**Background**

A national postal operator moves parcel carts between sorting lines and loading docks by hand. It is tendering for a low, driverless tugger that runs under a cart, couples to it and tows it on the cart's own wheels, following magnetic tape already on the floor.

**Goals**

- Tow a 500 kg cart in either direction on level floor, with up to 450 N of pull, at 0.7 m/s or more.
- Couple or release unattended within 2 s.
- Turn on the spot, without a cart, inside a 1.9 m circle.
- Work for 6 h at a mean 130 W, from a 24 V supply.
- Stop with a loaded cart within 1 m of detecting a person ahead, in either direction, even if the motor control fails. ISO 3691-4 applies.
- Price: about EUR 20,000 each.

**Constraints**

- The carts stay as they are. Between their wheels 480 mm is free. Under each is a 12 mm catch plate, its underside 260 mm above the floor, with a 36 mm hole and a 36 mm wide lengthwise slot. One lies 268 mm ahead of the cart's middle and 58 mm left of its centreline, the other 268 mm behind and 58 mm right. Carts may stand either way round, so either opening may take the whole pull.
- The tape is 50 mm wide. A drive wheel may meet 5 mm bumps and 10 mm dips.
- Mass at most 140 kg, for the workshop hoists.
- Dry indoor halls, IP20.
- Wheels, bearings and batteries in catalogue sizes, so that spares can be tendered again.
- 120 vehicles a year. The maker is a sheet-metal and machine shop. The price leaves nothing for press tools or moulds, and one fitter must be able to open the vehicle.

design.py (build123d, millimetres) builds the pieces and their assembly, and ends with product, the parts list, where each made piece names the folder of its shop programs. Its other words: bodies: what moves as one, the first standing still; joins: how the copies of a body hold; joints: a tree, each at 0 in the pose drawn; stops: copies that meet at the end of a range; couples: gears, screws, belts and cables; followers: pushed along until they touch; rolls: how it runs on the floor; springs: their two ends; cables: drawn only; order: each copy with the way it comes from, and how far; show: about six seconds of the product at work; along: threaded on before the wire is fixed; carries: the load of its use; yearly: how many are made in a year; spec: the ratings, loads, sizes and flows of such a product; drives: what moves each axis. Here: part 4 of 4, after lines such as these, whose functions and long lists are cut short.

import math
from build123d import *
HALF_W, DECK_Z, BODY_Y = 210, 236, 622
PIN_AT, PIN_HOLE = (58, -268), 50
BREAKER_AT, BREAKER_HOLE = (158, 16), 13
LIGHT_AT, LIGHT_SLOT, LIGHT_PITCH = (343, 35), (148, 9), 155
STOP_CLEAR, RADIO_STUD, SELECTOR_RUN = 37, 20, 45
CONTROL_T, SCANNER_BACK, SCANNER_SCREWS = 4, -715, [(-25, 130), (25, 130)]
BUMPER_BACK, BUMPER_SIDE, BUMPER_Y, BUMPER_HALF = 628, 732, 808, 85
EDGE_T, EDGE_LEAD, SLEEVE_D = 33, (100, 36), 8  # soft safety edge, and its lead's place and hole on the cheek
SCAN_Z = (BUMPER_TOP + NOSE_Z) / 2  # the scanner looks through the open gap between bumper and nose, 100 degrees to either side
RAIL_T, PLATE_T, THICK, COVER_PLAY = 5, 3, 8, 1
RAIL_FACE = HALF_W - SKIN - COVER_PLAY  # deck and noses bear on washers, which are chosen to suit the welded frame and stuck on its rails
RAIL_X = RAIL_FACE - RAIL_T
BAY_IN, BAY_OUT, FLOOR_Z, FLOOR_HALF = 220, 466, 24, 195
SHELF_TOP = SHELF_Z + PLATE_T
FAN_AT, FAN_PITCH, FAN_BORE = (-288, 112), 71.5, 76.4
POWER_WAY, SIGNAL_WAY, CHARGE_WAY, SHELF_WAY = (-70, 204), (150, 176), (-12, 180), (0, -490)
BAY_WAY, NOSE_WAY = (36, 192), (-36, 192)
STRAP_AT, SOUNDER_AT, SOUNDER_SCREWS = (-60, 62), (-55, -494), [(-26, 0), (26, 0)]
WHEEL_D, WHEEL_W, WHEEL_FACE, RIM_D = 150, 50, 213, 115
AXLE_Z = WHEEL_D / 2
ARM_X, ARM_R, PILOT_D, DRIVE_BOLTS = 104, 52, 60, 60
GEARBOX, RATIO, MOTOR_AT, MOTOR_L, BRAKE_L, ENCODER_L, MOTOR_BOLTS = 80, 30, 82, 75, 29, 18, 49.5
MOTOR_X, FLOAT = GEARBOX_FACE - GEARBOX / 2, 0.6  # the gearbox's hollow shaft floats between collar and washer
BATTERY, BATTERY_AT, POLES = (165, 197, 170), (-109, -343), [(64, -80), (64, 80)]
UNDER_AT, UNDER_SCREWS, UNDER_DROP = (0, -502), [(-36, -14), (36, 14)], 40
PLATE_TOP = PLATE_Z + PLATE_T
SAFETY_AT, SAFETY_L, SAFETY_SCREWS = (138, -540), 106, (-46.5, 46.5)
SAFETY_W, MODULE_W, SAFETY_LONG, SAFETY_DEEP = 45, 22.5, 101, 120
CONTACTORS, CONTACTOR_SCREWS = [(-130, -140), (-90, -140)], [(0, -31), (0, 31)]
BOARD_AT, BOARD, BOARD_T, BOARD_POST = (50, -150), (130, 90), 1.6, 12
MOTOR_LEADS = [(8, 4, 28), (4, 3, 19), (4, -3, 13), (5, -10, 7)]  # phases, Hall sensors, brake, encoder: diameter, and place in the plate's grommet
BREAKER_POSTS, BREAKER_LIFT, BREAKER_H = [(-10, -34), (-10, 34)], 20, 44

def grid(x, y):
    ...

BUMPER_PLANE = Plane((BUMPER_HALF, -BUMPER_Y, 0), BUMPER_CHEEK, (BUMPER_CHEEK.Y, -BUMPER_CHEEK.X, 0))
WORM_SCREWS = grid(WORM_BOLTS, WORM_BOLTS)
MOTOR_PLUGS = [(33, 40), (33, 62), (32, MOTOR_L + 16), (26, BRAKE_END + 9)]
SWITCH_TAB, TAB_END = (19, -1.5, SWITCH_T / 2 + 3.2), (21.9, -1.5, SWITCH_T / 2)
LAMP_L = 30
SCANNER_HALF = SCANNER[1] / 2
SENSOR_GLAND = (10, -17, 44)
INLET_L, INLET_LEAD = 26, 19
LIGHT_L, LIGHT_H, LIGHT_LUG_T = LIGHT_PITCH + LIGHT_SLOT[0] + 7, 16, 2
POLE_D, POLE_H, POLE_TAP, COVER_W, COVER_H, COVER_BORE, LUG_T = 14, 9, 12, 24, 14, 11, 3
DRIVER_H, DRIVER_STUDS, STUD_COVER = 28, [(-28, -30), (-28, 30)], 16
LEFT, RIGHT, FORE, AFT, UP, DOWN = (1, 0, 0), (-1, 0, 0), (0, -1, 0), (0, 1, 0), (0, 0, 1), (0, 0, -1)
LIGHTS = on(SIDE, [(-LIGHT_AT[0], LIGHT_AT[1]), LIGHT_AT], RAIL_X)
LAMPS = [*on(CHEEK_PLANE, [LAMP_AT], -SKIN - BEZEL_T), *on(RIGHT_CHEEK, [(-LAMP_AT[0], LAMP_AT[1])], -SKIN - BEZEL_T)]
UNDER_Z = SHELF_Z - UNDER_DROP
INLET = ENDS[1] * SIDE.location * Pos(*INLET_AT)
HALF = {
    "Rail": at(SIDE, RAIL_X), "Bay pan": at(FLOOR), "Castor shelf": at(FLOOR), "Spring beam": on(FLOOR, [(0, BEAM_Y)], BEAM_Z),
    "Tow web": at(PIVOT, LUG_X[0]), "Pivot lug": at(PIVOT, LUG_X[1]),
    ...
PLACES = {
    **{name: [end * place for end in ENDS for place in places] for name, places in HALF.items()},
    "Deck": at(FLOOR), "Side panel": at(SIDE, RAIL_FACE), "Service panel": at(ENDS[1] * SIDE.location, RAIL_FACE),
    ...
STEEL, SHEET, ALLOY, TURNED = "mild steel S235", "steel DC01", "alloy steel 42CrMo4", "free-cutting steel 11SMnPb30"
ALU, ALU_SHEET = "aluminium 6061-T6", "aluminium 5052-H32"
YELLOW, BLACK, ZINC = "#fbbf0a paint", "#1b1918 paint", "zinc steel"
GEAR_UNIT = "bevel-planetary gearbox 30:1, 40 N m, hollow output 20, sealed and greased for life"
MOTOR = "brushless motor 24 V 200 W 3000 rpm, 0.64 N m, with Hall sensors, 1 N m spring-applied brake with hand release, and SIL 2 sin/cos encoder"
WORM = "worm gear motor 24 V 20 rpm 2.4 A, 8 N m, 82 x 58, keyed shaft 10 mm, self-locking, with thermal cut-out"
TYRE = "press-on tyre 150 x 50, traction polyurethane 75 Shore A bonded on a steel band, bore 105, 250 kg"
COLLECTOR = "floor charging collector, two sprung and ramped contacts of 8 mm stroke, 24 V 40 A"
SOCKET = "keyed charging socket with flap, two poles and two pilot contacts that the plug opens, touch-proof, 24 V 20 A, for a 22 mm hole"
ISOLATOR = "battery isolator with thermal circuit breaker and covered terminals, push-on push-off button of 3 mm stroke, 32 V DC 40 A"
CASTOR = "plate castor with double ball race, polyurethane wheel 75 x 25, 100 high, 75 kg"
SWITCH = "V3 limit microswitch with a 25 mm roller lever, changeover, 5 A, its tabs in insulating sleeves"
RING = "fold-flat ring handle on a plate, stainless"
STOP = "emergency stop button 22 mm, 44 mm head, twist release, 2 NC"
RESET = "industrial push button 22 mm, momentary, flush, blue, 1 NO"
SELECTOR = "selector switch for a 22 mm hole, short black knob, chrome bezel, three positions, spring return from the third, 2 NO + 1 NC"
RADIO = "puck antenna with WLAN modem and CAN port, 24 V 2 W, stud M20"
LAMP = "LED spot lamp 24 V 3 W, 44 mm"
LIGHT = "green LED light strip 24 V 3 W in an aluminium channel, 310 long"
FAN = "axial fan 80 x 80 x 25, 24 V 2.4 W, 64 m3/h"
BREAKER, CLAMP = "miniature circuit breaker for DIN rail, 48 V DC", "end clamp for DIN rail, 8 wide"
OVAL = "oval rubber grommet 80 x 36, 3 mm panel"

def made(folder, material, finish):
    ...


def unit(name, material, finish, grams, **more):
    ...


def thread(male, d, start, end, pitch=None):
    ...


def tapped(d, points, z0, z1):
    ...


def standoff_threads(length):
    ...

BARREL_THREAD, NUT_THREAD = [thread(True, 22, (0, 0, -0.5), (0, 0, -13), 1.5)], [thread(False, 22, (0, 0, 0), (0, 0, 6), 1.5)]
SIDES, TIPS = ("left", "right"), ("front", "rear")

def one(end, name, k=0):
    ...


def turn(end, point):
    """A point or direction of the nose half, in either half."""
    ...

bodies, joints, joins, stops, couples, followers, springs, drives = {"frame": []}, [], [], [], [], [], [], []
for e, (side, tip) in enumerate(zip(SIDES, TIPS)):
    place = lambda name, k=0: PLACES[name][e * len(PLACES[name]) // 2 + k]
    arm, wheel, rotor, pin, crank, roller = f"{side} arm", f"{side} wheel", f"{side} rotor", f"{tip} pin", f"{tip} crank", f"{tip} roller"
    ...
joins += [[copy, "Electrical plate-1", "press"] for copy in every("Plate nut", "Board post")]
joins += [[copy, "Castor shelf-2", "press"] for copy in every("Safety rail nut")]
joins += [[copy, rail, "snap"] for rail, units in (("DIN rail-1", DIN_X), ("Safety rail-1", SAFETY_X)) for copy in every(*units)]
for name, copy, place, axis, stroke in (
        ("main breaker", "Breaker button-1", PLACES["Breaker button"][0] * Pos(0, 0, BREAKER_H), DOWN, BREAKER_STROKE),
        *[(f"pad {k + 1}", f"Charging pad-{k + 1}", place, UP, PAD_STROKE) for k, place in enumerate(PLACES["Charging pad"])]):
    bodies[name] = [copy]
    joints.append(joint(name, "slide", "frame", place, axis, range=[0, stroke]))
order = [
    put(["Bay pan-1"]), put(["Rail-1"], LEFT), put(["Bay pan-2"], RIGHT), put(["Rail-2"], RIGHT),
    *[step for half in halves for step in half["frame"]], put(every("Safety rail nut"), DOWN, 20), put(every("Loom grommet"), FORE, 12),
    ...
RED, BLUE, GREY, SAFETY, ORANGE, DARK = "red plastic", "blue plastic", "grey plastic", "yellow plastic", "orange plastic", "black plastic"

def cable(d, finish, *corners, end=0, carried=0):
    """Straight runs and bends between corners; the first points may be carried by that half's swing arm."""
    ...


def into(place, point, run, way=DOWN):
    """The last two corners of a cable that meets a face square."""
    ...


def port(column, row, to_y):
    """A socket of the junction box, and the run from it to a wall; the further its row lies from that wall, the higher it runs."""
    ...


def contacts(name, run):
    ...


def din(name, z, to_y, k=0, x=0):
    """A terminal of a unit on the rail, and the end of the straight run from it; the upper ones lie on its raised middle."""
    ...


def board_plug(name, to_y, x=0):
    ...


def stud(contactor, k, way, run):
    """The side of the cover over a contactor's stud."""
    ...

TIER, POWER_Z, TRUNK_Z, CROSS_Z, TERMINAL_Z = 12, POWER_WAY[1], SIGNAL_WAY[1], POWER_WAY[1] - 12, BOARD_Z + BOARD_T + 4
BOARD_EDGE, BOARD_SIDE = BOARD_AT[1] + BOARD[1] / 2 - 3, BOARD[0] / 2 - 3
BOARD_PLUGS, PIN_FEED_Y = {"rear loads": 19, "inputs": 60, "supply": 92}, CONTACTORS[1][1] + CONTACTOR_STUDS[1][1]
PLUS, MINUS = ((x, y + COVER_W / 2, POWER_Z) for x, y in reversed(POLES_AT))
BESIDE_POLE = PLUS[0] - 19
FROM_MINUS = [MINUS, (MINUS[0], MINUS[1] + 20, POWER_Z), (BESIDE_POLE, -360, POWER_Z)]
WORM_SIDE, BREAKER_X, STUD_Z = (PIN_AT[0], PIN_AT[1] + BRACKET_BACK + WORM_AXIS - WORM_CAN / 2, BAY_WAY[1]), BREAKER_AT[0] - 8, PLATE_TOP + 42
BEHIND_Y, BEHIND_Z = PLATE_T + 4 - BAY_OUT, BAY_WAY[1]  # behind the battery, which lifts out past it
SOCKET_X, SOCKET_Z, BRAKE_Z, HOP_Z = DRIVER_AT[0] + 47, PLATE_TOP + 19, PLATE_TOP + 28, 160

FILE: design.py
BLOCK, BREAKERS, CHARGER, BRAKES, DRIVER = "Terminal block", "Branch breaker", "Charge relay", "Brake relay", PLACES["Motor driver"][0]
POLE_PITCH, COIL_Z, INLET_Z, ENCODER_Z, BYPASS_X = 14, PLATE_TOP + 8, 213, 200, RAIL_X - 8
# The safety controller's leads run in seven lanes, over and under the rear trunks, through both grommets.
LANES, OVER, UNDER, SAFETY_FACE = [-123 - 9 * k for k in range(7)], TRUNK_Z + 10, TRUNK_Z - 10, -SAFETY_AT[1] - SAFETY_LONG / 2


def trunk(finish, gland, x, end, *onward, z=TRUNK_Z):
    """From a gland of the junction box past the pin unit into the middle bay; its further corners are the vehicle's own."""
    back = 14 * gland
    return cable(7, finish, *port(gland, 1, -396 - back), (x, -361 - back, z), *[turn(end, p) for p in onward], end=end)


def lane(k, z, to_y):
    """A terminal of the safety controller or its modules, and the end of the straight run from it."""
    return [(LANES[k], y, z) for y in (SAFETY_FACE, to_y)]


def hop(column, to):
    """From a socket in the junction box's last row to a place beside it on the shelf."""
    (x, y, z), *_ = port(column, 1, 0)
    return [(x, y, z), (x, y, HOP_Z), (*to[:2], HOP_Z), to]


def link(a, b):
    """A bow between two terminals on the rail."""
    return [*a, *reversed(b)]


cables = []

for e in (0, 1):
    cables += [cable(*run, end=e) for run in (
        (4, SAFETY, *port(-2, 0, -664), (40, -670, 180), *contacts("Stop", 30)),
        (4, GREY, *port(-1, 0, -646), *contacts("Reset", 22)),
        (4, GREY, *port(-1, 1, -640), *contacts("Selector", 38)),
        (4, DARK, *port(-2, 1, -656), (40, -660, 198), (125, -678, 143), *into(LAMPS[0], (0, 0, -LAMP_L), 30)),
        (4, DARK, *port(-3, -1, -670), *into(LAMPS[1], (0, 0, -LAMP_L), 30)),
        (4, GREY, *port(-3, 0, -640), *into(HALF["Radio"][0], (0, 0, -22), 32)),
        (5, SAFETY, *port(-2, -1, -680), (-62, -705, 140), *into(HALF["Scanner"][0], (-SCANNER_HALF, 5, 45), 22, RIGHT)),
        (7, GREY, *port(-1, -1, -648), *into(HALF["Guide sensor"][0], SENSOR_GLAND, 59, UP)),
        (4, SAFETY, *port(0, -1, -638), (100, -670, 70), *into(BUMPER_PLANE.location, (*EDGE_LEAD, 0), 75)),
        (5, DARK, *port(2, 0, -420), *into(Location(), WORM_SIDE, 20, FORE)),
        (3, GREY, *port(1, 0, -440), (6, -410, BAY_WAY[1]), *into(HALF["Limit switch"][0], SWITCH_TAB, 65, UP)),
        (3, GREY, *port(3, 0, -452), (104, -452, BAY_WAY[1]), (108, -446, 120), *into(HALF["Limit switch"][1], SWITCH_TAB, 45, UP)),
        (3, GREY, *port(1, -1, -398), (112, -385, POWER_Z), *into(HALF["Limit switch"][2], TAB_END, 45, LEFT)),
        (3, DARK, *port(2, -1, -430), (191, -420, POWER_Z), (191, -370, 140), (191, FAN_AT[0] - 40, 140)),
        (3, DARK, *port(3, -1, -446), (BYPASS_X, -446, POWER_Z), *into(LIGHTS[0], (-47, LIGHT_H / 2, -3.5), 60, AFT)),
        (3, DARK, *port(0, 0, -447), (-20, -447, BEHIND_Z), (-60, BEHIND_Y, BEHIND_Z),
            *[(3.5 - RAIL_X, BEHIND_Y, z) for z in (BEHIND_Z, LIGHT_AT[1] + LIGHT_H / 2)]),
        (3, DARK, *hop(-3, (SOUNDER_AT[0] - 11, SOUNDER_AT[1] - 8, SHELF_TOP + 22))),
    )]
    # The motor's leads hang in a loop that follows the arm, and rise between the gearboxes.
    for (out, along), (d, x, y), finish, sag in zip(MOTOR_PLUGS, MOTOR_LEADS, (ORANGE, GREY, DARK, SAFETY), (62, 48, 42, 36)):
        plug = (MOTOR_X - out, MOTOR_AT + along, AXLE_Z)
        onward = [(x, y, SOCKET_Z), (SOCKET_X * (1 - 2 * e), y, SOCKET_Z)]
        if finish == DARK:
            onward = [(x, y, BRAKE_Z), *[turn(e, p) for p in (((-10, 3)[e], 55, BRAKE_Z), *din(BRAKES, BRAKE_Z, 85, 1, 8 * e - 4)[::-1])]]
        if finish == SAFETY:
            across = turn(e, (x, y, 0))[1]
            onward = [(x, y, ENCODER_Z), *[turn(e, p) for p in ((LANES[e], across, ENCODER_Z), (LANES[e], 140, ENCODER_Z), *lane(e, OVER, 190)[::-1])]]
        cables.append(cable(d, finish, plug, (x, plug[1], AXLE_Z), (x, y, sag), *onward, end=e, carried=3))
INLET_PLUG, PILOT_PLUG = ((INLET * Pos(x, y, RAIL_FACE - INLET_LEAD)).position for x, y in ((0, 9.5), (-9.5, 0)))
cables += [
    cable(5, GREY, *hop(0, (*SHELF_WAY, UNDER_Z))),
    trunk(SAFETY, 1, 140, 0, (140, -190, OVER), *lane(4, OVER, -190)[::-1], z=OVER),
    trunk(GREY, 2, 155, 0, (155, -190, TRUNK_Z), (150, -140, CROSS_Z), *din("PLC", CROSS_Z, 80, x=27)[::-1]),
    trunk(DARK, 3, 170, 0, (170, BOARD_AT[1], TRUNK_Z), (BOARD_AT[0] + BOARD_SIDE, BOARD_AT[1], TERMINAL_Z)),
    trunk(GREY, 1, 140, 1, (-140, 78, TRUNK_Z), *din("PLC", TRUNK_Z, 78, x=8)[::-1]),
    trunk(DARK, 2, 170, 1, (-170, -78, TRUNK_Z), *board_plug("rear loads", -78)),
    cable(7, SAFETY, *port(3, 1, -438), (146, -438, TRUNK_Z), (146, -SAFETY_FACE, TRUNK_Z), end=1),
    # Battery rail
    cable(7, RED, PLUS, (PLUS[0], -190, POWER_Z), (BREAKER_X, -70, POWER_Z), (BREAKER_X, BREAKER_AT[1] - 25, POWER_Z)),
    cable(7, RED, *din(BLOCK, POWER_Z, 75), (BREAKER_X, 75, POWER_Z), (BREAKER_X, BREAKER_AT[1] + 25, POWER_Z)),
    cable(7, BLUE, *FROM_MINUS, (BESIDE_POLE, -150, POWER_Z), *din(BLOCK, POWER_Z, -60, x=-POLE_PITCH)[::-1]),
    cable(7, BLUE, PLUS, (PLUS[0], -215, POWER_Z), turn(1, din(BLOCK, POWER_Z, BAY_IN, x=-POLE_PITCH)[0]), end=1),
    cable(7, DARK, *FROM_MINUS, (BESIDE_POLE, -215, POWER_Z), turn(1, din(BLOCK, POWER_Z, BAY_IN, x=POLE_PITCH)[0]), end=1),
    cable(6, RED, *link(din(BLOCK, UNDER, 83), din(BREAKERS, UNDER, 83, 1))),  # a comb joins the three branch breakers
    # Drive rail, and the pin motors' feed
    cable(6, RED, *din(BREAKERS, 215, 70), (CONTACTORS[0][0], -45, 215), *stud(0, 1, AFT, 31)),
    cable(6, RED, stud(0, 0, LEFT, 0)[0], stud(1, 0, RIGHT, 0)[0]),
    cable(6, RED, *stud(1, 1, AFT, 21)[::-1], *into(DRIVER * Pos(*DRIVER_STUDS[0]), (0, -STUD_COVER / 2, DRIVER_H + 4), 24, FORE)),
    cable(6, DARK, *din(BLOCK, 173, 64, x=POLE_PITCH), (-40, 64, 173), *into(DRIVER * Pos(*DRIVER_STUDS[1]), (0, STUD_COVER / 2, DRIVER_H + 4), 26, AFT)),
    cable(4, RED, *stud(1, 1, LEFT, 19)[::-1], *into(Pos(BOARD_AT[0] - BOARD_SIDE, PIN_FEED_Y, TERMINAL_Z), (0, 0, 0), 22, RIGHT)),
    # Charging rail
    cable(4, RED, *[(x, BREAKER_AT[1] - y, POWER_Z) for x, y in ((BREAKER_AT[0] + 8, 25), (BREAKER_AT[0] + 8, 42), (BYPASS_X, 42))], (BYPASS_X, 65, POWER_Z),
        *din("Charge breaker", POWER_Z, 95)[::-1]),
    cable(4, RED, *link(din("Charge breaker", CROSS_Z, 85), din(CHARGER, CROSS_Z, 85))),
    cable(4, DARK, *link(din(BLOCK, 171, 212, x=POLE_PITCH), din(CHARGER, 171, 212))),
    cable(7, ORANGE, (*SHELF_WAY, UNDER_Z), (*SHELF_WAY, CHARGE_WAY[1]), (0, -450, CHARGE_WAY[1]), (CHARGE_WAY[0], -420, CHARGE_WAY[1]),
        turn(1, din(CHARGER, CHARGE_WAY[1], BAY_IN)[0]), end=1),
    cable(6.5, ORANGE, INLET_PLUG, (INLET_PLUG.X, INLET_PLUG.Y, INLET_Z), (INLET_PLUG.X, 196, INLET_Z), *din(CHARGER, INLET_Z, 196)[::-1]),
    # Output and control rails, and commands
    cable(3, RED, *din(BREAKERS, 213, 30, 1), *board_plug("supply", -40, 2.5)),
    cable(3, DARK, *din(BLOCK, 180, 30, x=POLE_PITCH), *board_plug("supply", -40, -2.5)),
    cable(3, RED, *link(din(BREAKERS, 214, 113, 2), din("Converter", 214, 113))),
    cable(3, DARK, *link(din(BLOCK, COIL_Z, 207, x=POLE_PITCH), din("Converter", COIL_Z, 207))),
    cable(4, RED, *link(din("Converter", CROSS_Z, 211), din("PLC", CROSS_Z, 211, x=29))),
    cable(3, RED, *din("Converter", COIL_Z, 66), *into(DRIVER, (30, 47, COIL_Z - PLATE_TOP), 19, AFT)),
    cable(3, GREY, *link(din("PLC", OVER, 207, x=29), din(CHARGER, OVER, 207))),
    cable(4, GREY, *din("PLC", 205, 90, x=-13), *into(DRIVER, (2, 25, DRIVER_H), 24, UP)),
    cable(6, GREY, *din("PLC", CROSS_Z, 80, x=7), (-35, 40, CROSS_Z), (-35, -40, CROSS_Z), *board_plug("inputs", -70)),
    # The brake coils' plus through both relays, and their minus
    cable(3, RED, *link(din(BREAKERS, UNDER, 207, 2), din(BRAKES, UNDER, 207))),
    cable(3, RED, *link(din(BRAKES, 210, 113, 0, -3), din(BRAKES, 210, 113, 1, 3))),
    cable(3, DARK, *link(din(BLOCK, COIL_Z, 92, x=-POLE_PITCH), din(BRAKES, COIL_Z, 92, 1))),
    # Safety controller: supply, cores carried on to its module, Ethernet, safe torque off, the socket's pilot; coil and read-back of each relay and contactor
    cable(4, RED, *link(lane(2, OVER, 88), din("PLC", OVER, 88, x=-28))),
    cable(4, SAFETY, *link(*[into(PLACES[name][0], (0, -SAFETY_LONG / 2, 70), 16, FORE)[::-1] for name in ("Safety controller", "Safety module")])),
    cable(5, BLUE, *link(lane(2, UNDER, 86), din("PLC", UNDER, 86, x=-28))),
    cable(4, SAFETY, *lane(3, OVER, 60), (LANES[3], 10, 170), (DRIVER * Pos(-41.5, 10, 170 - PLATE_TOP)).position),
    cable(3, SAFETY, *lane(6, OVER, 200), (PILOT_PLUG.X, 165, PILOT_PLUG.Z), PILOT_PLUG),
    *[cable(3, SAFETY, *link(lane(3 + k, UNDER, y), din(BRAKES, UNDER, y, k))) for k, y in enumerate((79, 73))],
    cable(3, SAFETY, *lane(5, UNDER, -92), (-55, -92, UNDER), *into(Pos(*CONTACTORS[1], UNDER), (18, 0, 0), 17, LEFT)),
    cable(3, SAFETY, *lane(6, UNDER, CONTACTORS[0][1]), (CONTACTORS[0][0] - 18, CONTACTORS[0][1], UNDER)),
]

SWIVELS = [f"{tip} swivel {k}" for tip in TIPS for k in (1, 2)]
product = {
    "name": "Two-way tunnel tugger AGV",
    "yearly": 120,
    "pieces": {
        "Deck": made("deck", SHEET, YELLOW),
        "Deck rib": made("deck_rib", SHEET, YELLOW),
        "Ring pocket": made("ring_pocket", SHEET, YELLOW),
        "Side panel": made("side_panel", SHEET, YELLOW),
        "Service panel": made("service_panel", SHEET, YELLOW),
        "Nose band": made("nose_band", SHEET, YELLOW),
        "Nose top": made("nose_top", SHEET, YELLOW),
        "Nose hump": made("nose_hump", SHEET, YELLOW),
        "Control plate": made("control_plate", STEEL, "blackened steel"),
        "Left bezel": made("left_bezel", "PA12", "#1c1a1a plastic"),
        "Right bezel": made("right_bezel", "PA12", "#1c1a1a plastic"),
        "Lamp glass": made("lamp_glass", "acrylic", "clear"),
        "Scanner window": made("scanner_window", "acrylic", "#201a18 plastic"),
        "Bumper": made("bumper", STEEL, BLACK),
        "Bumper ledge": made("bumper_ledge", STEEL, BLACK),
        "Bumper shim": made("bumper_shim", SHEET, "blackened steel"),
        "Rail": made("rail", STEEL, BLACK),
        "Bay pan": made("bay_pan", STEEL, BLACK),
        "Castor shelf": made("castor_shelf", STEEL, BLACK),
        "Spring beam": made("spring_beam", STEEL, BLACK),
        "Pivot lug": made("pivot_lug", STEEL, BLACK),
        "Tow web": made("tow_web", STEEL, BLACK),
        "Bumper lug": made("bumper_lug", STEEL, BLACK),
        "Scanner lug": made("scanner_lug", STEEL, BLACK),
        "Arm plate": made("arm_plate", STEEL, BLACK),
        "Pivot tube": made("pivot_tube", STEEL, BLACK),
        "Spring perch": made("spring_perch", STEEL, BLACK),
        "Pivot pin": made("pivot_pin", ALLOY, "blackened steel"),
        "Bearing housing": made("bearing_housing", ALU, "aluminium"),
        "Axle": made("axle", ALLOY, "blackened steel"),
        "Bearing spacer": made("bearing_spacer", TURNED, "blackened steel"),
        "Hub spacer": made("hub_spacer", TURNED, "blackened steel"),
        "End washer": made("end_washer", TURNED, ZINC),
        "Wheel hub": made("wheel_hub", ALU, "aluminium"),
        "Hub cap": made("hub_cap", ALU, "aluminium"),
        "Spring seat": made("spring_seat", TURNED, ZINC),
        "Wheel spring": made("wheel_spring", "spring steel", "steel"),
        "Pin bracket": made("pin_bracket", STEEL, ZINC),
        "Tow pin": made("tow_pin", "hardened shaft steel", "ground steel"),
        "Pin block": made("pin_block", ALU, "aluminium"),
        "Pin buffer": made("pin_buffer", "TPU", "#b5451f rubber"),
        "Cam plate": made("cam_plate", STEEL, ZINC),
        "Crank": made("crank", "steel C45", ZINC),
        "Lift spring": made("lift_spring", "spring steel", "steel"),
        "Battery tray": made("battery_tray", SHEET, ZINC),
        "Battery clamp": made("battery_clamp", SHEET, ZINC),
        "Sensor hanger": made("sensor_hanger", ALU_SHEET, "black anodised aluminium"),
        "Scanner bracket": made("scanner_bracket", ALU_SHEET, "black anodised aluminium"),
        "Electrical plate": made("electrical_plate", ALU_SHEET, "aluminium"),
        "Output board": made("output_board", "FR4", "green"),
        "Board guard": made("board_guard", "FR4", "green"),
        "Gearbox housing": unit(GEAR_UNIT, "aluminium", "aluminium", 1500,
            threads=[*tapped(8, grid(DRIVE_BOLTS, DRIVE_BOLTS), GEARBOX / 2, GEARBOX / 2 - 16),
                *[thread(False, 5, (MOTOR_AT, y, z), (MOTOR_AT - 10, y, z)) for y, z in grid(MOTOR_BOLTS, MOTOR_BOLTS)]]),
        "Gearbox output": unit(GEAR_UNIT, "steel", "steel", 650),
        "Gearbox input": unit(GEAR_UNIT, "steel", "steel", 110),
        "Motor stator": unit(MOTOR, "aluminium", "black paint", 850),
        "Motor rotor": unit(MOTOR, "steel", "steel", 350),
        "Motor brake": unit(MOTOR, "steel", "zinc steel", 330),
        "Motor encoder": unit(MOTOR, "PA6", "black plastic", 70),
        "Tyre": unit(TYRE, "polyurethane", "#7a2012 rubber", 435),
        "Tyre band": unit(TYRE, "steel", "zinc steel", 675),
        "Wheel bearing outer": {"bought": "BEARING 6205"},
        "Wheel bearing inner": {"bought": "BEARING 6205"},
        "Pivot bush": unit("flanged sintered bush 20 x 26 x 20, flange 32 x 3", "sintered bronze", "bronze", 34),
        "Circlip": unit("shaft circlip DIN 471 20 x 1.2, groove 19 x 1.3", "spring steel", "blackened steel", 1.3, flexible=True),
        "Hub key": unit("parallel key DIN6885 A 8 x 7 x 20, steel C45", "steel C45", "steel", 8),
        "Gearbox key": unit("parallel key DIN6885 A 6 x 6 x 32, steel C45", "steel C45", "steel", 8.7),
        "Buffer": unit("rubber stop buffer 20 x 15, stud M6 x 8", "rubber", "black rubber", 11, threads=[thread(True, 6, (0, 0, 0), (0, 0, THICK))]),
        "Castor plate": unit(CASTOR, "zinc steel", "zinc steel", 153),
        "Castor fork": unit(CASTOR, "zinc steel", "zinc steel", 194),
        "Castor wheel": unit(CASTOR, "polyurethane", "#7a2012 rubber", 87),
        "Pin guide": unit("plain linear bearing 30 x 45 x 64 in a flanged steel case, self-lubricating liner, 19 kN static", "steel", "ground steel", 470),
        "Worm gearbox": unit(WORM, "aluminium", "aluminium", 900, threads=tapped(5, WORM_SCREWS, 0, -10)),
        "Worm shaft": unit(WORM, "steel", "steel", 120),
        "Roller outer": {"bought": "BEARING 626"},
        "Roller inner": {"bought": "BEARING 626"},
        "Limit switch": unit(SWITCH, "PBT", "black plastic", 7),
        "Switch lever": unit(SWITCH, "stainless steel 304", "stainless steel", 0.8),
        "Shoulder screw": unit("shoulder screw 8 x 25, M6, ISO 7379, 12.9", "alloy steel 12.9", "blackened steel", 17,
            threads=[thread(True, 6, (0, 0, -2.6), (0, 0, -11))]),
        "Ring base": unit(RING, "stainless steel 304", "stainless steel", 28),
        "Deck ring": unit(RING, "stainless steel 304", "stainless steel", 19),
        "Battery": unit("gel lead-acid battery 12 V 40 Ah, 197 x 165 x 170", "ABS", "dark grey plastic", 12500,
            threads=tapped(6, POLES, BATTERY[2] + POLE_H, BATTERY[2] + POLE_H - POLE_TAP)),
        "Pole fuse": unit("battery terminal fuse 58 V 50 A with lug and insulating cover, for M6", "PA6", "red plastic", 35),
        "Pole cover": unit("battery terminal lug with insulating cover, for M6", "PA6", "black plastic", 22),
        "Pole screw": {"bought": "ISO4762 M6x12"},
        "Pole plug": unit("push-in rubber plug for a hole of 11, flange 15", "rubber", "black rubber", 0.7),
        "Main breaker": unit(ISOLATOR, "PA6", "black plastic", 127),
        "Breaker button": unit(ISOLATOR, "PA6", "black plastic", 3),
        "Branch breaker": unit(f"{BREAKER}; 32 A drives, 6 A outputs, 4 A controls", "PA6", "light grey plastic", 100),
        "Charge breaker": unit(f"{BREAKER}, 16 A, not polarised", "PA6", "light grey plastic", 100),
        "Terminal block": unit("touch-proof three-pole distribution terminal block for DIN rail, 80 A", "PA6", "grey plastic", 160),
        "Converter": unit("DC-DC converter for DIN rail, 18-36 V to 24 V 2.5 A", "PC", "grey plastic", 210),
        "Charge relay": unit("two-pole contactor for DIN rail, 25 A at 24 V DC, coil 24 V 2 W", "PA6", "light grey plastic", 130),
        "Brake relay": unit("relay with force-guided contacts for DIN rail, 2 NO + 2 NC, 6 A at 24 V DC, coil 24 V 0.7 W, with a varistor for its load",
            "PA6", "grey plastic", 70),
        "Safety controller": unit("base unit of a configurable safety controller, 45 x 101 x 120, 24 V 5 W, PL e: 20 safe inputs, two of them for 8k2 edges, "
            "four safe outputs, test pulses, Ethernet", "PA6", "yellow plastic", 240),
        "Speed module": unit("safe speed monitor of that controller, 22.5 x 101 x 120, 24 V 2 W, for two sin/cos encoders", "PA6", "yellow plastic", 120),
        "Safety module": unit("input and output module of that controller, 22.5 x 101 x 120, 24 V 1 W: eight safe inputs, eight safe outputs",
            "PA6", "yellow plastic", 105),
        "PLC": unit("PLC for DIN rail, 24 V 5 W, CAN and Ethernet, 16 inputs, 8 outputs", "PC", "dark grey plastic", 260),
        "DIN rail": unit("top-hat rail EN 60715 35 x 7.5, 300 long", "zinc steel", "zinc steel", 109),
        "Safety rail": unit("top-hat rail EN 60715 35 x 7.5, 106 long", "zinc steel", "zinc steel", 38),
        "End clamp": unit(CLAMP, "PA6", "grey plastic", 9),
        "Safety clamp": unit(CLAMP, "PA6", "grey plastic", 9),
        "Motor driver": unit("two-channel brushless motor controller 24 V, 2 x 20 A, 30 A peak, with two-channel safe torque off, logic supply input, "
            "inrush limiter, Hall inputs, CAN and snap-on covers over its supply studs", "aluminium", "black plastic", 330),
        "Contactor": unit("DC contactor 50 A with mirror contact and a snap-on cover over its studs, coil 24 V 3 W", "PA6", "black plastic", 120),
        "Junction box": unit("junction box with 18 keyed M12 sockets at 24 mm pitch and three cable glands to inner terminals, 24 V 10 A", "PBT", "grey plastic", 380),
        "Scanner": unit("safety laser scanner 80 x 80 x 95, 24 V 6 W, 270 degrees, two OSSD outputs, warning and stop fields to 5 m, chosen by antivalent input pairs",
            "PC", "black plastic", 500, threads=[thread(False, 4, (x, SCANNER_HALF, z - SCAN_Z), (x, SCANNER_HALF - 8, z - SCAN_Z)) for x, z in SCANNER_SCREWS]),
        "Guide sensor": unit("magnetic guide sensor 165 x 30 x 25, 24 V, CAN, IP64", "aluminium", "black paint", 250),
        "Tag reader": unit("RFID floor tag reader 24 V 1 W", "PBT", "black plastic", 120),
        "Charging contacts": unit(COLLECTOR, "PA6", "black plastic", 110),
        "Charging pad": unit(COLLECTOR, "copper", "copper", 80),
        "Charging socket": unit(SOCKET, "PA6", "black plastic", 22, threads=BARREL_THREAD),
        "Socket nut": unit(SOCKET, "PA6", "grey plastic", 4, threads=NUT_THREAD),
        "Contact strip": unit("self-adhesive safety edge 44 x 33, foam in a rubber skin, 8k2, 20 mm of overtravel, with mitred corners", "foam", "#24201e rubber", 270),
        "Radio": unit(RADIO, "PC", "#2e2826 plastic", 90, threads=[thread(True, RADIO_STUD, (0, 0, 0), (0, 0, -22), 1.5)]),
        "Radio nut": unit(RADIO, "PA6", "grey plastic", 3, threads=[thread(False, RADIO_STUD, (0, 0, 0), (0, 0, 6), 1.5)]),
        "Stop body": unit(STOP, "PA6", YELLOW, 14, threads=BARREL_THREAD),
        "Stop head": unit(STOP, "PA6", "#e0351f plastic", 14),
        "Stop nut": unit(STOP, "PA6", "grey plastic", 4, threads=NUT_THREAD),
        "Stop contacts": unit(STOP, "PA6", "grey plastic", 28),
        "Reset body": unit(RESET, "zinc alloy", "chrome", 22, threads=BARREL_THREAD),
        "Reset cap": unit(RESET, "PC", "#1f5fa8 plastic", 2.5),
        "Reset nut": unit(RESET, "PA6", "grey plastic", 4, threads=NUT_THREAD),
        "Reset contacts": unit(RESET, "PA6", "grey plastic", 28),
        "Selector body": unit(SELECTOR, "zinc alloy", "chrome", 22, threads=BARREL_THREAD),
        "Selector knob": unit(SELECTOR, "PA6", "black plastic", 7),
        "Selector nut": unit(SELECTOR, "PA6", "grey plastic", 4, threads=NUT_THREAD),
        "Selector contacts": unit(SELECTOR, "PA6", "grey plastic", 28),
        "Headlamp": unit(LAMP, "aluminium", "chrome", 55),
        "Headlamp lens": unit(LAMP, "PC", "clear", 4),
        "Light channel": unit(LIGHT, "aluminium", "aluminium", 55),
        "Light diffuser": unit(LIGHT, "PC", "#7dff5a plastic", 16),
        "Sounder": unit("sounder 24 V 0.5 W, 85 dB", "ABS", "black plastic", 25),
        "Fan frame": unit(FAN, "PBT", "black plastic", 44),
        "Fan rotor": unit(FAN, "PBT", "dark grey plastic", 30),
        "Fan guard": unit("stamped steel finger guard for an 80 mm fan", "steel", "zinc steel", 11),
        "Earth strap": unit("antistatic drag strap, conductive rubber, 20 x 3, 90 long", "rubber", "black rubber", 6),
        "Wall grommet": unit(OVAL, "rubber", "black rubber", 7, flexible=True),
        "Loom grommet": unit(OVAL, "rubber", "black rubber", 7, flexible=True),
        "Wide grommet": unit("oval rubber grommet 110 x 50, 3 mm panel", "rubber", "black rubber", 10, flexible=True),
        "Plate grommet": unit("split membrane grommet 80 x 36 that grips its cables, 3 mm panel", "rubber", "black rubber", 14, flexible=True),
        "Lead sleeve": unit("push-in rubber grommet that grips a 4 mm cable, hole 8", "rubber", "black rubber", 1),
        "Round grommet": unit("soft rubber grommet, bore 15, for a hole of 20 in 3 mm sheet", "rubber", "black rubber", 1.8, flexible=True),
        "Under post": unit("male-female hexagon standoff M4 x 40 + 8, 7 across flats, steel", "steel", "zinc steel", 13, threads=standoff_threads(UNDER_DROP)),
        "Breaker post": unit("brass hexagon spacer M4 x 20 with a stud of 8", "brass", "brass", 7.2, threads=standoff_threads(BREAKER_LIFT)),
        "Board post": {"bought": "STANDOFF M3x12"},
        "Guard spacer": unit("plastic spacer 6 x 10, bore 3.2", "PA6", "black plastic", 0.2),
        "Floor nut": {"bought": "CLINCH M6"},
        "Plate nut": {"bought": "CLINCH M4"},
        "Shelf nut": {"bought": "CLINCH M4"},
        "Safety rail nut": {"bought": "CLINCH M4"},
        "Strap nut": {"bought": "CLINCH M4"},
        "Castor bolt": {"bought": "ISO7380 M8x16"},
        "Castor nut": {"bought": "ISO7040 M8"},
        "Strap screw": {"bought": "ISO7380 M4x8"},
        "Drive bolt": {"bought": "ISO4762 M8x30"},
        "Motor screw": {"bought": "ISO4762 M5x16"},
        "End screw": {"bought": "ISO7380 M8x20"},
        "Spring bolt": {"bought": "ISO4017 M8x120"},
        "Jam nut": {"bought": "ISO4035 M8"},
        "Droop nut": {"bought": "ISO7040 M8"},
        "Guide screw": {"bought": "ISO4762 M6x20"},
        "Guide nut": {"bought": "ISO7040 M6"},
        "Pin screw": {"bought": "ISO4762 M8x25"},
        "Crank set screw": {"bought": "ISO4026 M4x6"},
        "Worm screw": {"bought": "ISO10642 M5x12", "finish": "zinc steel"},
        "Roller screw": {"bought": "ISO4762 M6x20"},
        "Switch screw": {"bought": "ISO4762 M3x16"},
        "Cam screw": {"bought": "ISO4762 M3x14"},
        "Cam plate screw": {"bought": "ISO7380 M4x8"},
        "Setting screw": {"bought": "ISO4762 M3x20"},
        "Setting washer": {"bought": "ISO7089 M3"},
        "Setting nut": {"bought": "ISO10511 M3"},
        "Upper post": {"bought": "ISO4762 M4x20"},
        "Upper post nut": {"bought": "ISO4032 M4"},
        "Lower post": {"bought": "ISO4762 M4x25"},
        "Lower post nut": {"bought": "ISO4032 M4"},
        "Foot screw": {"bought": "ISO4762 M6x12"},
        "Wall bolt": {"bought": "ISO4762 M8x20"},
        "Wall nut": {"bought": "ISO7040 M8"},
        "Tie rod": {"bought": "ROD M6x190"},
        "Tray nut": {"bought": "ISO4032 M6"},
        "Clamp nut": {"bought": "ISO7040 M6"},
        "Fan screw": {"bought": "ISO4762 M4x30"},
        "Light screw": {"bought": "ISO7380 M4x6"},
        "Shelf screw": {"bought": "ISO7380 M4x8"},
        "Under screw": {"bought": "ISO7380 M4x10"},
        "Hanger screw": {"bought": "ISO7380 M4x10"},
        "Sensor screw": {"bought": "ISO4762 M4x12"},
        "Sensor nut": {"bought": "ISO10511 M4"},
        "Bumper screw": {"bought": "ISO10642 M5x10", "finish": "zinc steel"},
        "Ledge screw": {"bought": "ISO7380 M6x12", "finish": "zinc steel"},
        "Ledge washer": {"bought": "ISO7089 M6"},
        "Cover washer": {"bought": "ISO7089 M5"},
        "Nose screw": {"bought": "ISO7380 M5x8", "finish": "zinc steel"},
        "Slope screw": {"bought": "ISO7380 M4x6", "finish": "zinc steel"},
        "Scanner screw": {"bought": "ISO7380 M4x10"},
        "Levelling screw": {"bought": "ISO7380 M5x8"},
        "Bezel screw": {"bought": "TAPPING 3.5x9.5", "finish": "zinc steel"},
        "Lamp screw": {"bought": "TAPPING 3.5x9.5"},
        "Panel screw": {"bought": "ISO7380 M5x8", "finish": "zinc steel"},
        "Deck screw": {"bought": "ISO7380 M4x8", "finish": "blackened steel"},
        "Ring screw": {"bought": "ISO7380 M4x10", "finish": "zinc steel"},
        "Ring nut": {"bought": "ISO10511 M4"},
        "Plate screw": {"bought": "ISO4762 M5x10"},
        "Rail screw": {"bought": "ISO7380 M4x8"},
        "Safety rail screw": {"bought": "ISO7380 M4x8"},
        "Gear screw": {"bought": "ISO7380 M4x10"},
        "Board screw": {"bought": "ISO4762 M3x20"},
        "Breaker screw": {"bought": "ISO7380 M4x10"},
    },
    "bodies": bodies, "joins": joins, "joints": joints, "stops": stops, "couples": couples, "followers": followers, "springs": springs, "drives": drives,
    "rolls": {"along": FORE, "wheels": [*[[f"{side} wheel", f"Tyre-{e + 1}"] for e, side in enumerate(SIDES)],
        *[[f"{tip} castor {k + 1}", one(e, "Castor wheel", k)] for e, tip in enumerate(TIPS) for k in (0, 1)]]},
    "cables": cables,
    "order": order,
    "show": [
        {"light": True, "move": {"roll": 500}, "seconds": 1.5},
        {"move": {"front crank": 180, "rear crank": 180}, "seconds": 1.5, "steady": True},
        {"move": dict.fromkeys(SWIVELS, 180), "seconds": 0.6},
        {"move": {"roll": 0}, "seconds": 1.5},
        {"move": {"front crank": 360, "rear crank": 360}, "seconds": 1.5, "steady": True},
    ],
    # Whichever pin stands in the catch's hole takes the motors' full pull, which moves a cart of 500 kg; the catch meets it 30 mm above the deck.
    "carries": [{"on": ["Tow pin-1"], "newtons": 450, "way": AFT}, {"on": ["Tow pin-2"], "newtons": 450, "way": FORE}],
    "spec": {
        "size": [2 * WHEEL_FACE, 2 * (BUMPER_Y + EDGE_T), DECK_Z], "grams": 110000, "volts": 24, "watts": 130, "run_hours": 6,
        "ip": 20,  # for dry halls; the bays are vented for the batteries
        "loads": [{"on": f"Tow pin-{e + 1}", "newtons": 450, "way": turn(e, way), "at": turn(e, (*PIN_AT, DECK_Z + 30))} for e, way in ((0, FORE), (1, AFT))],
    },
}
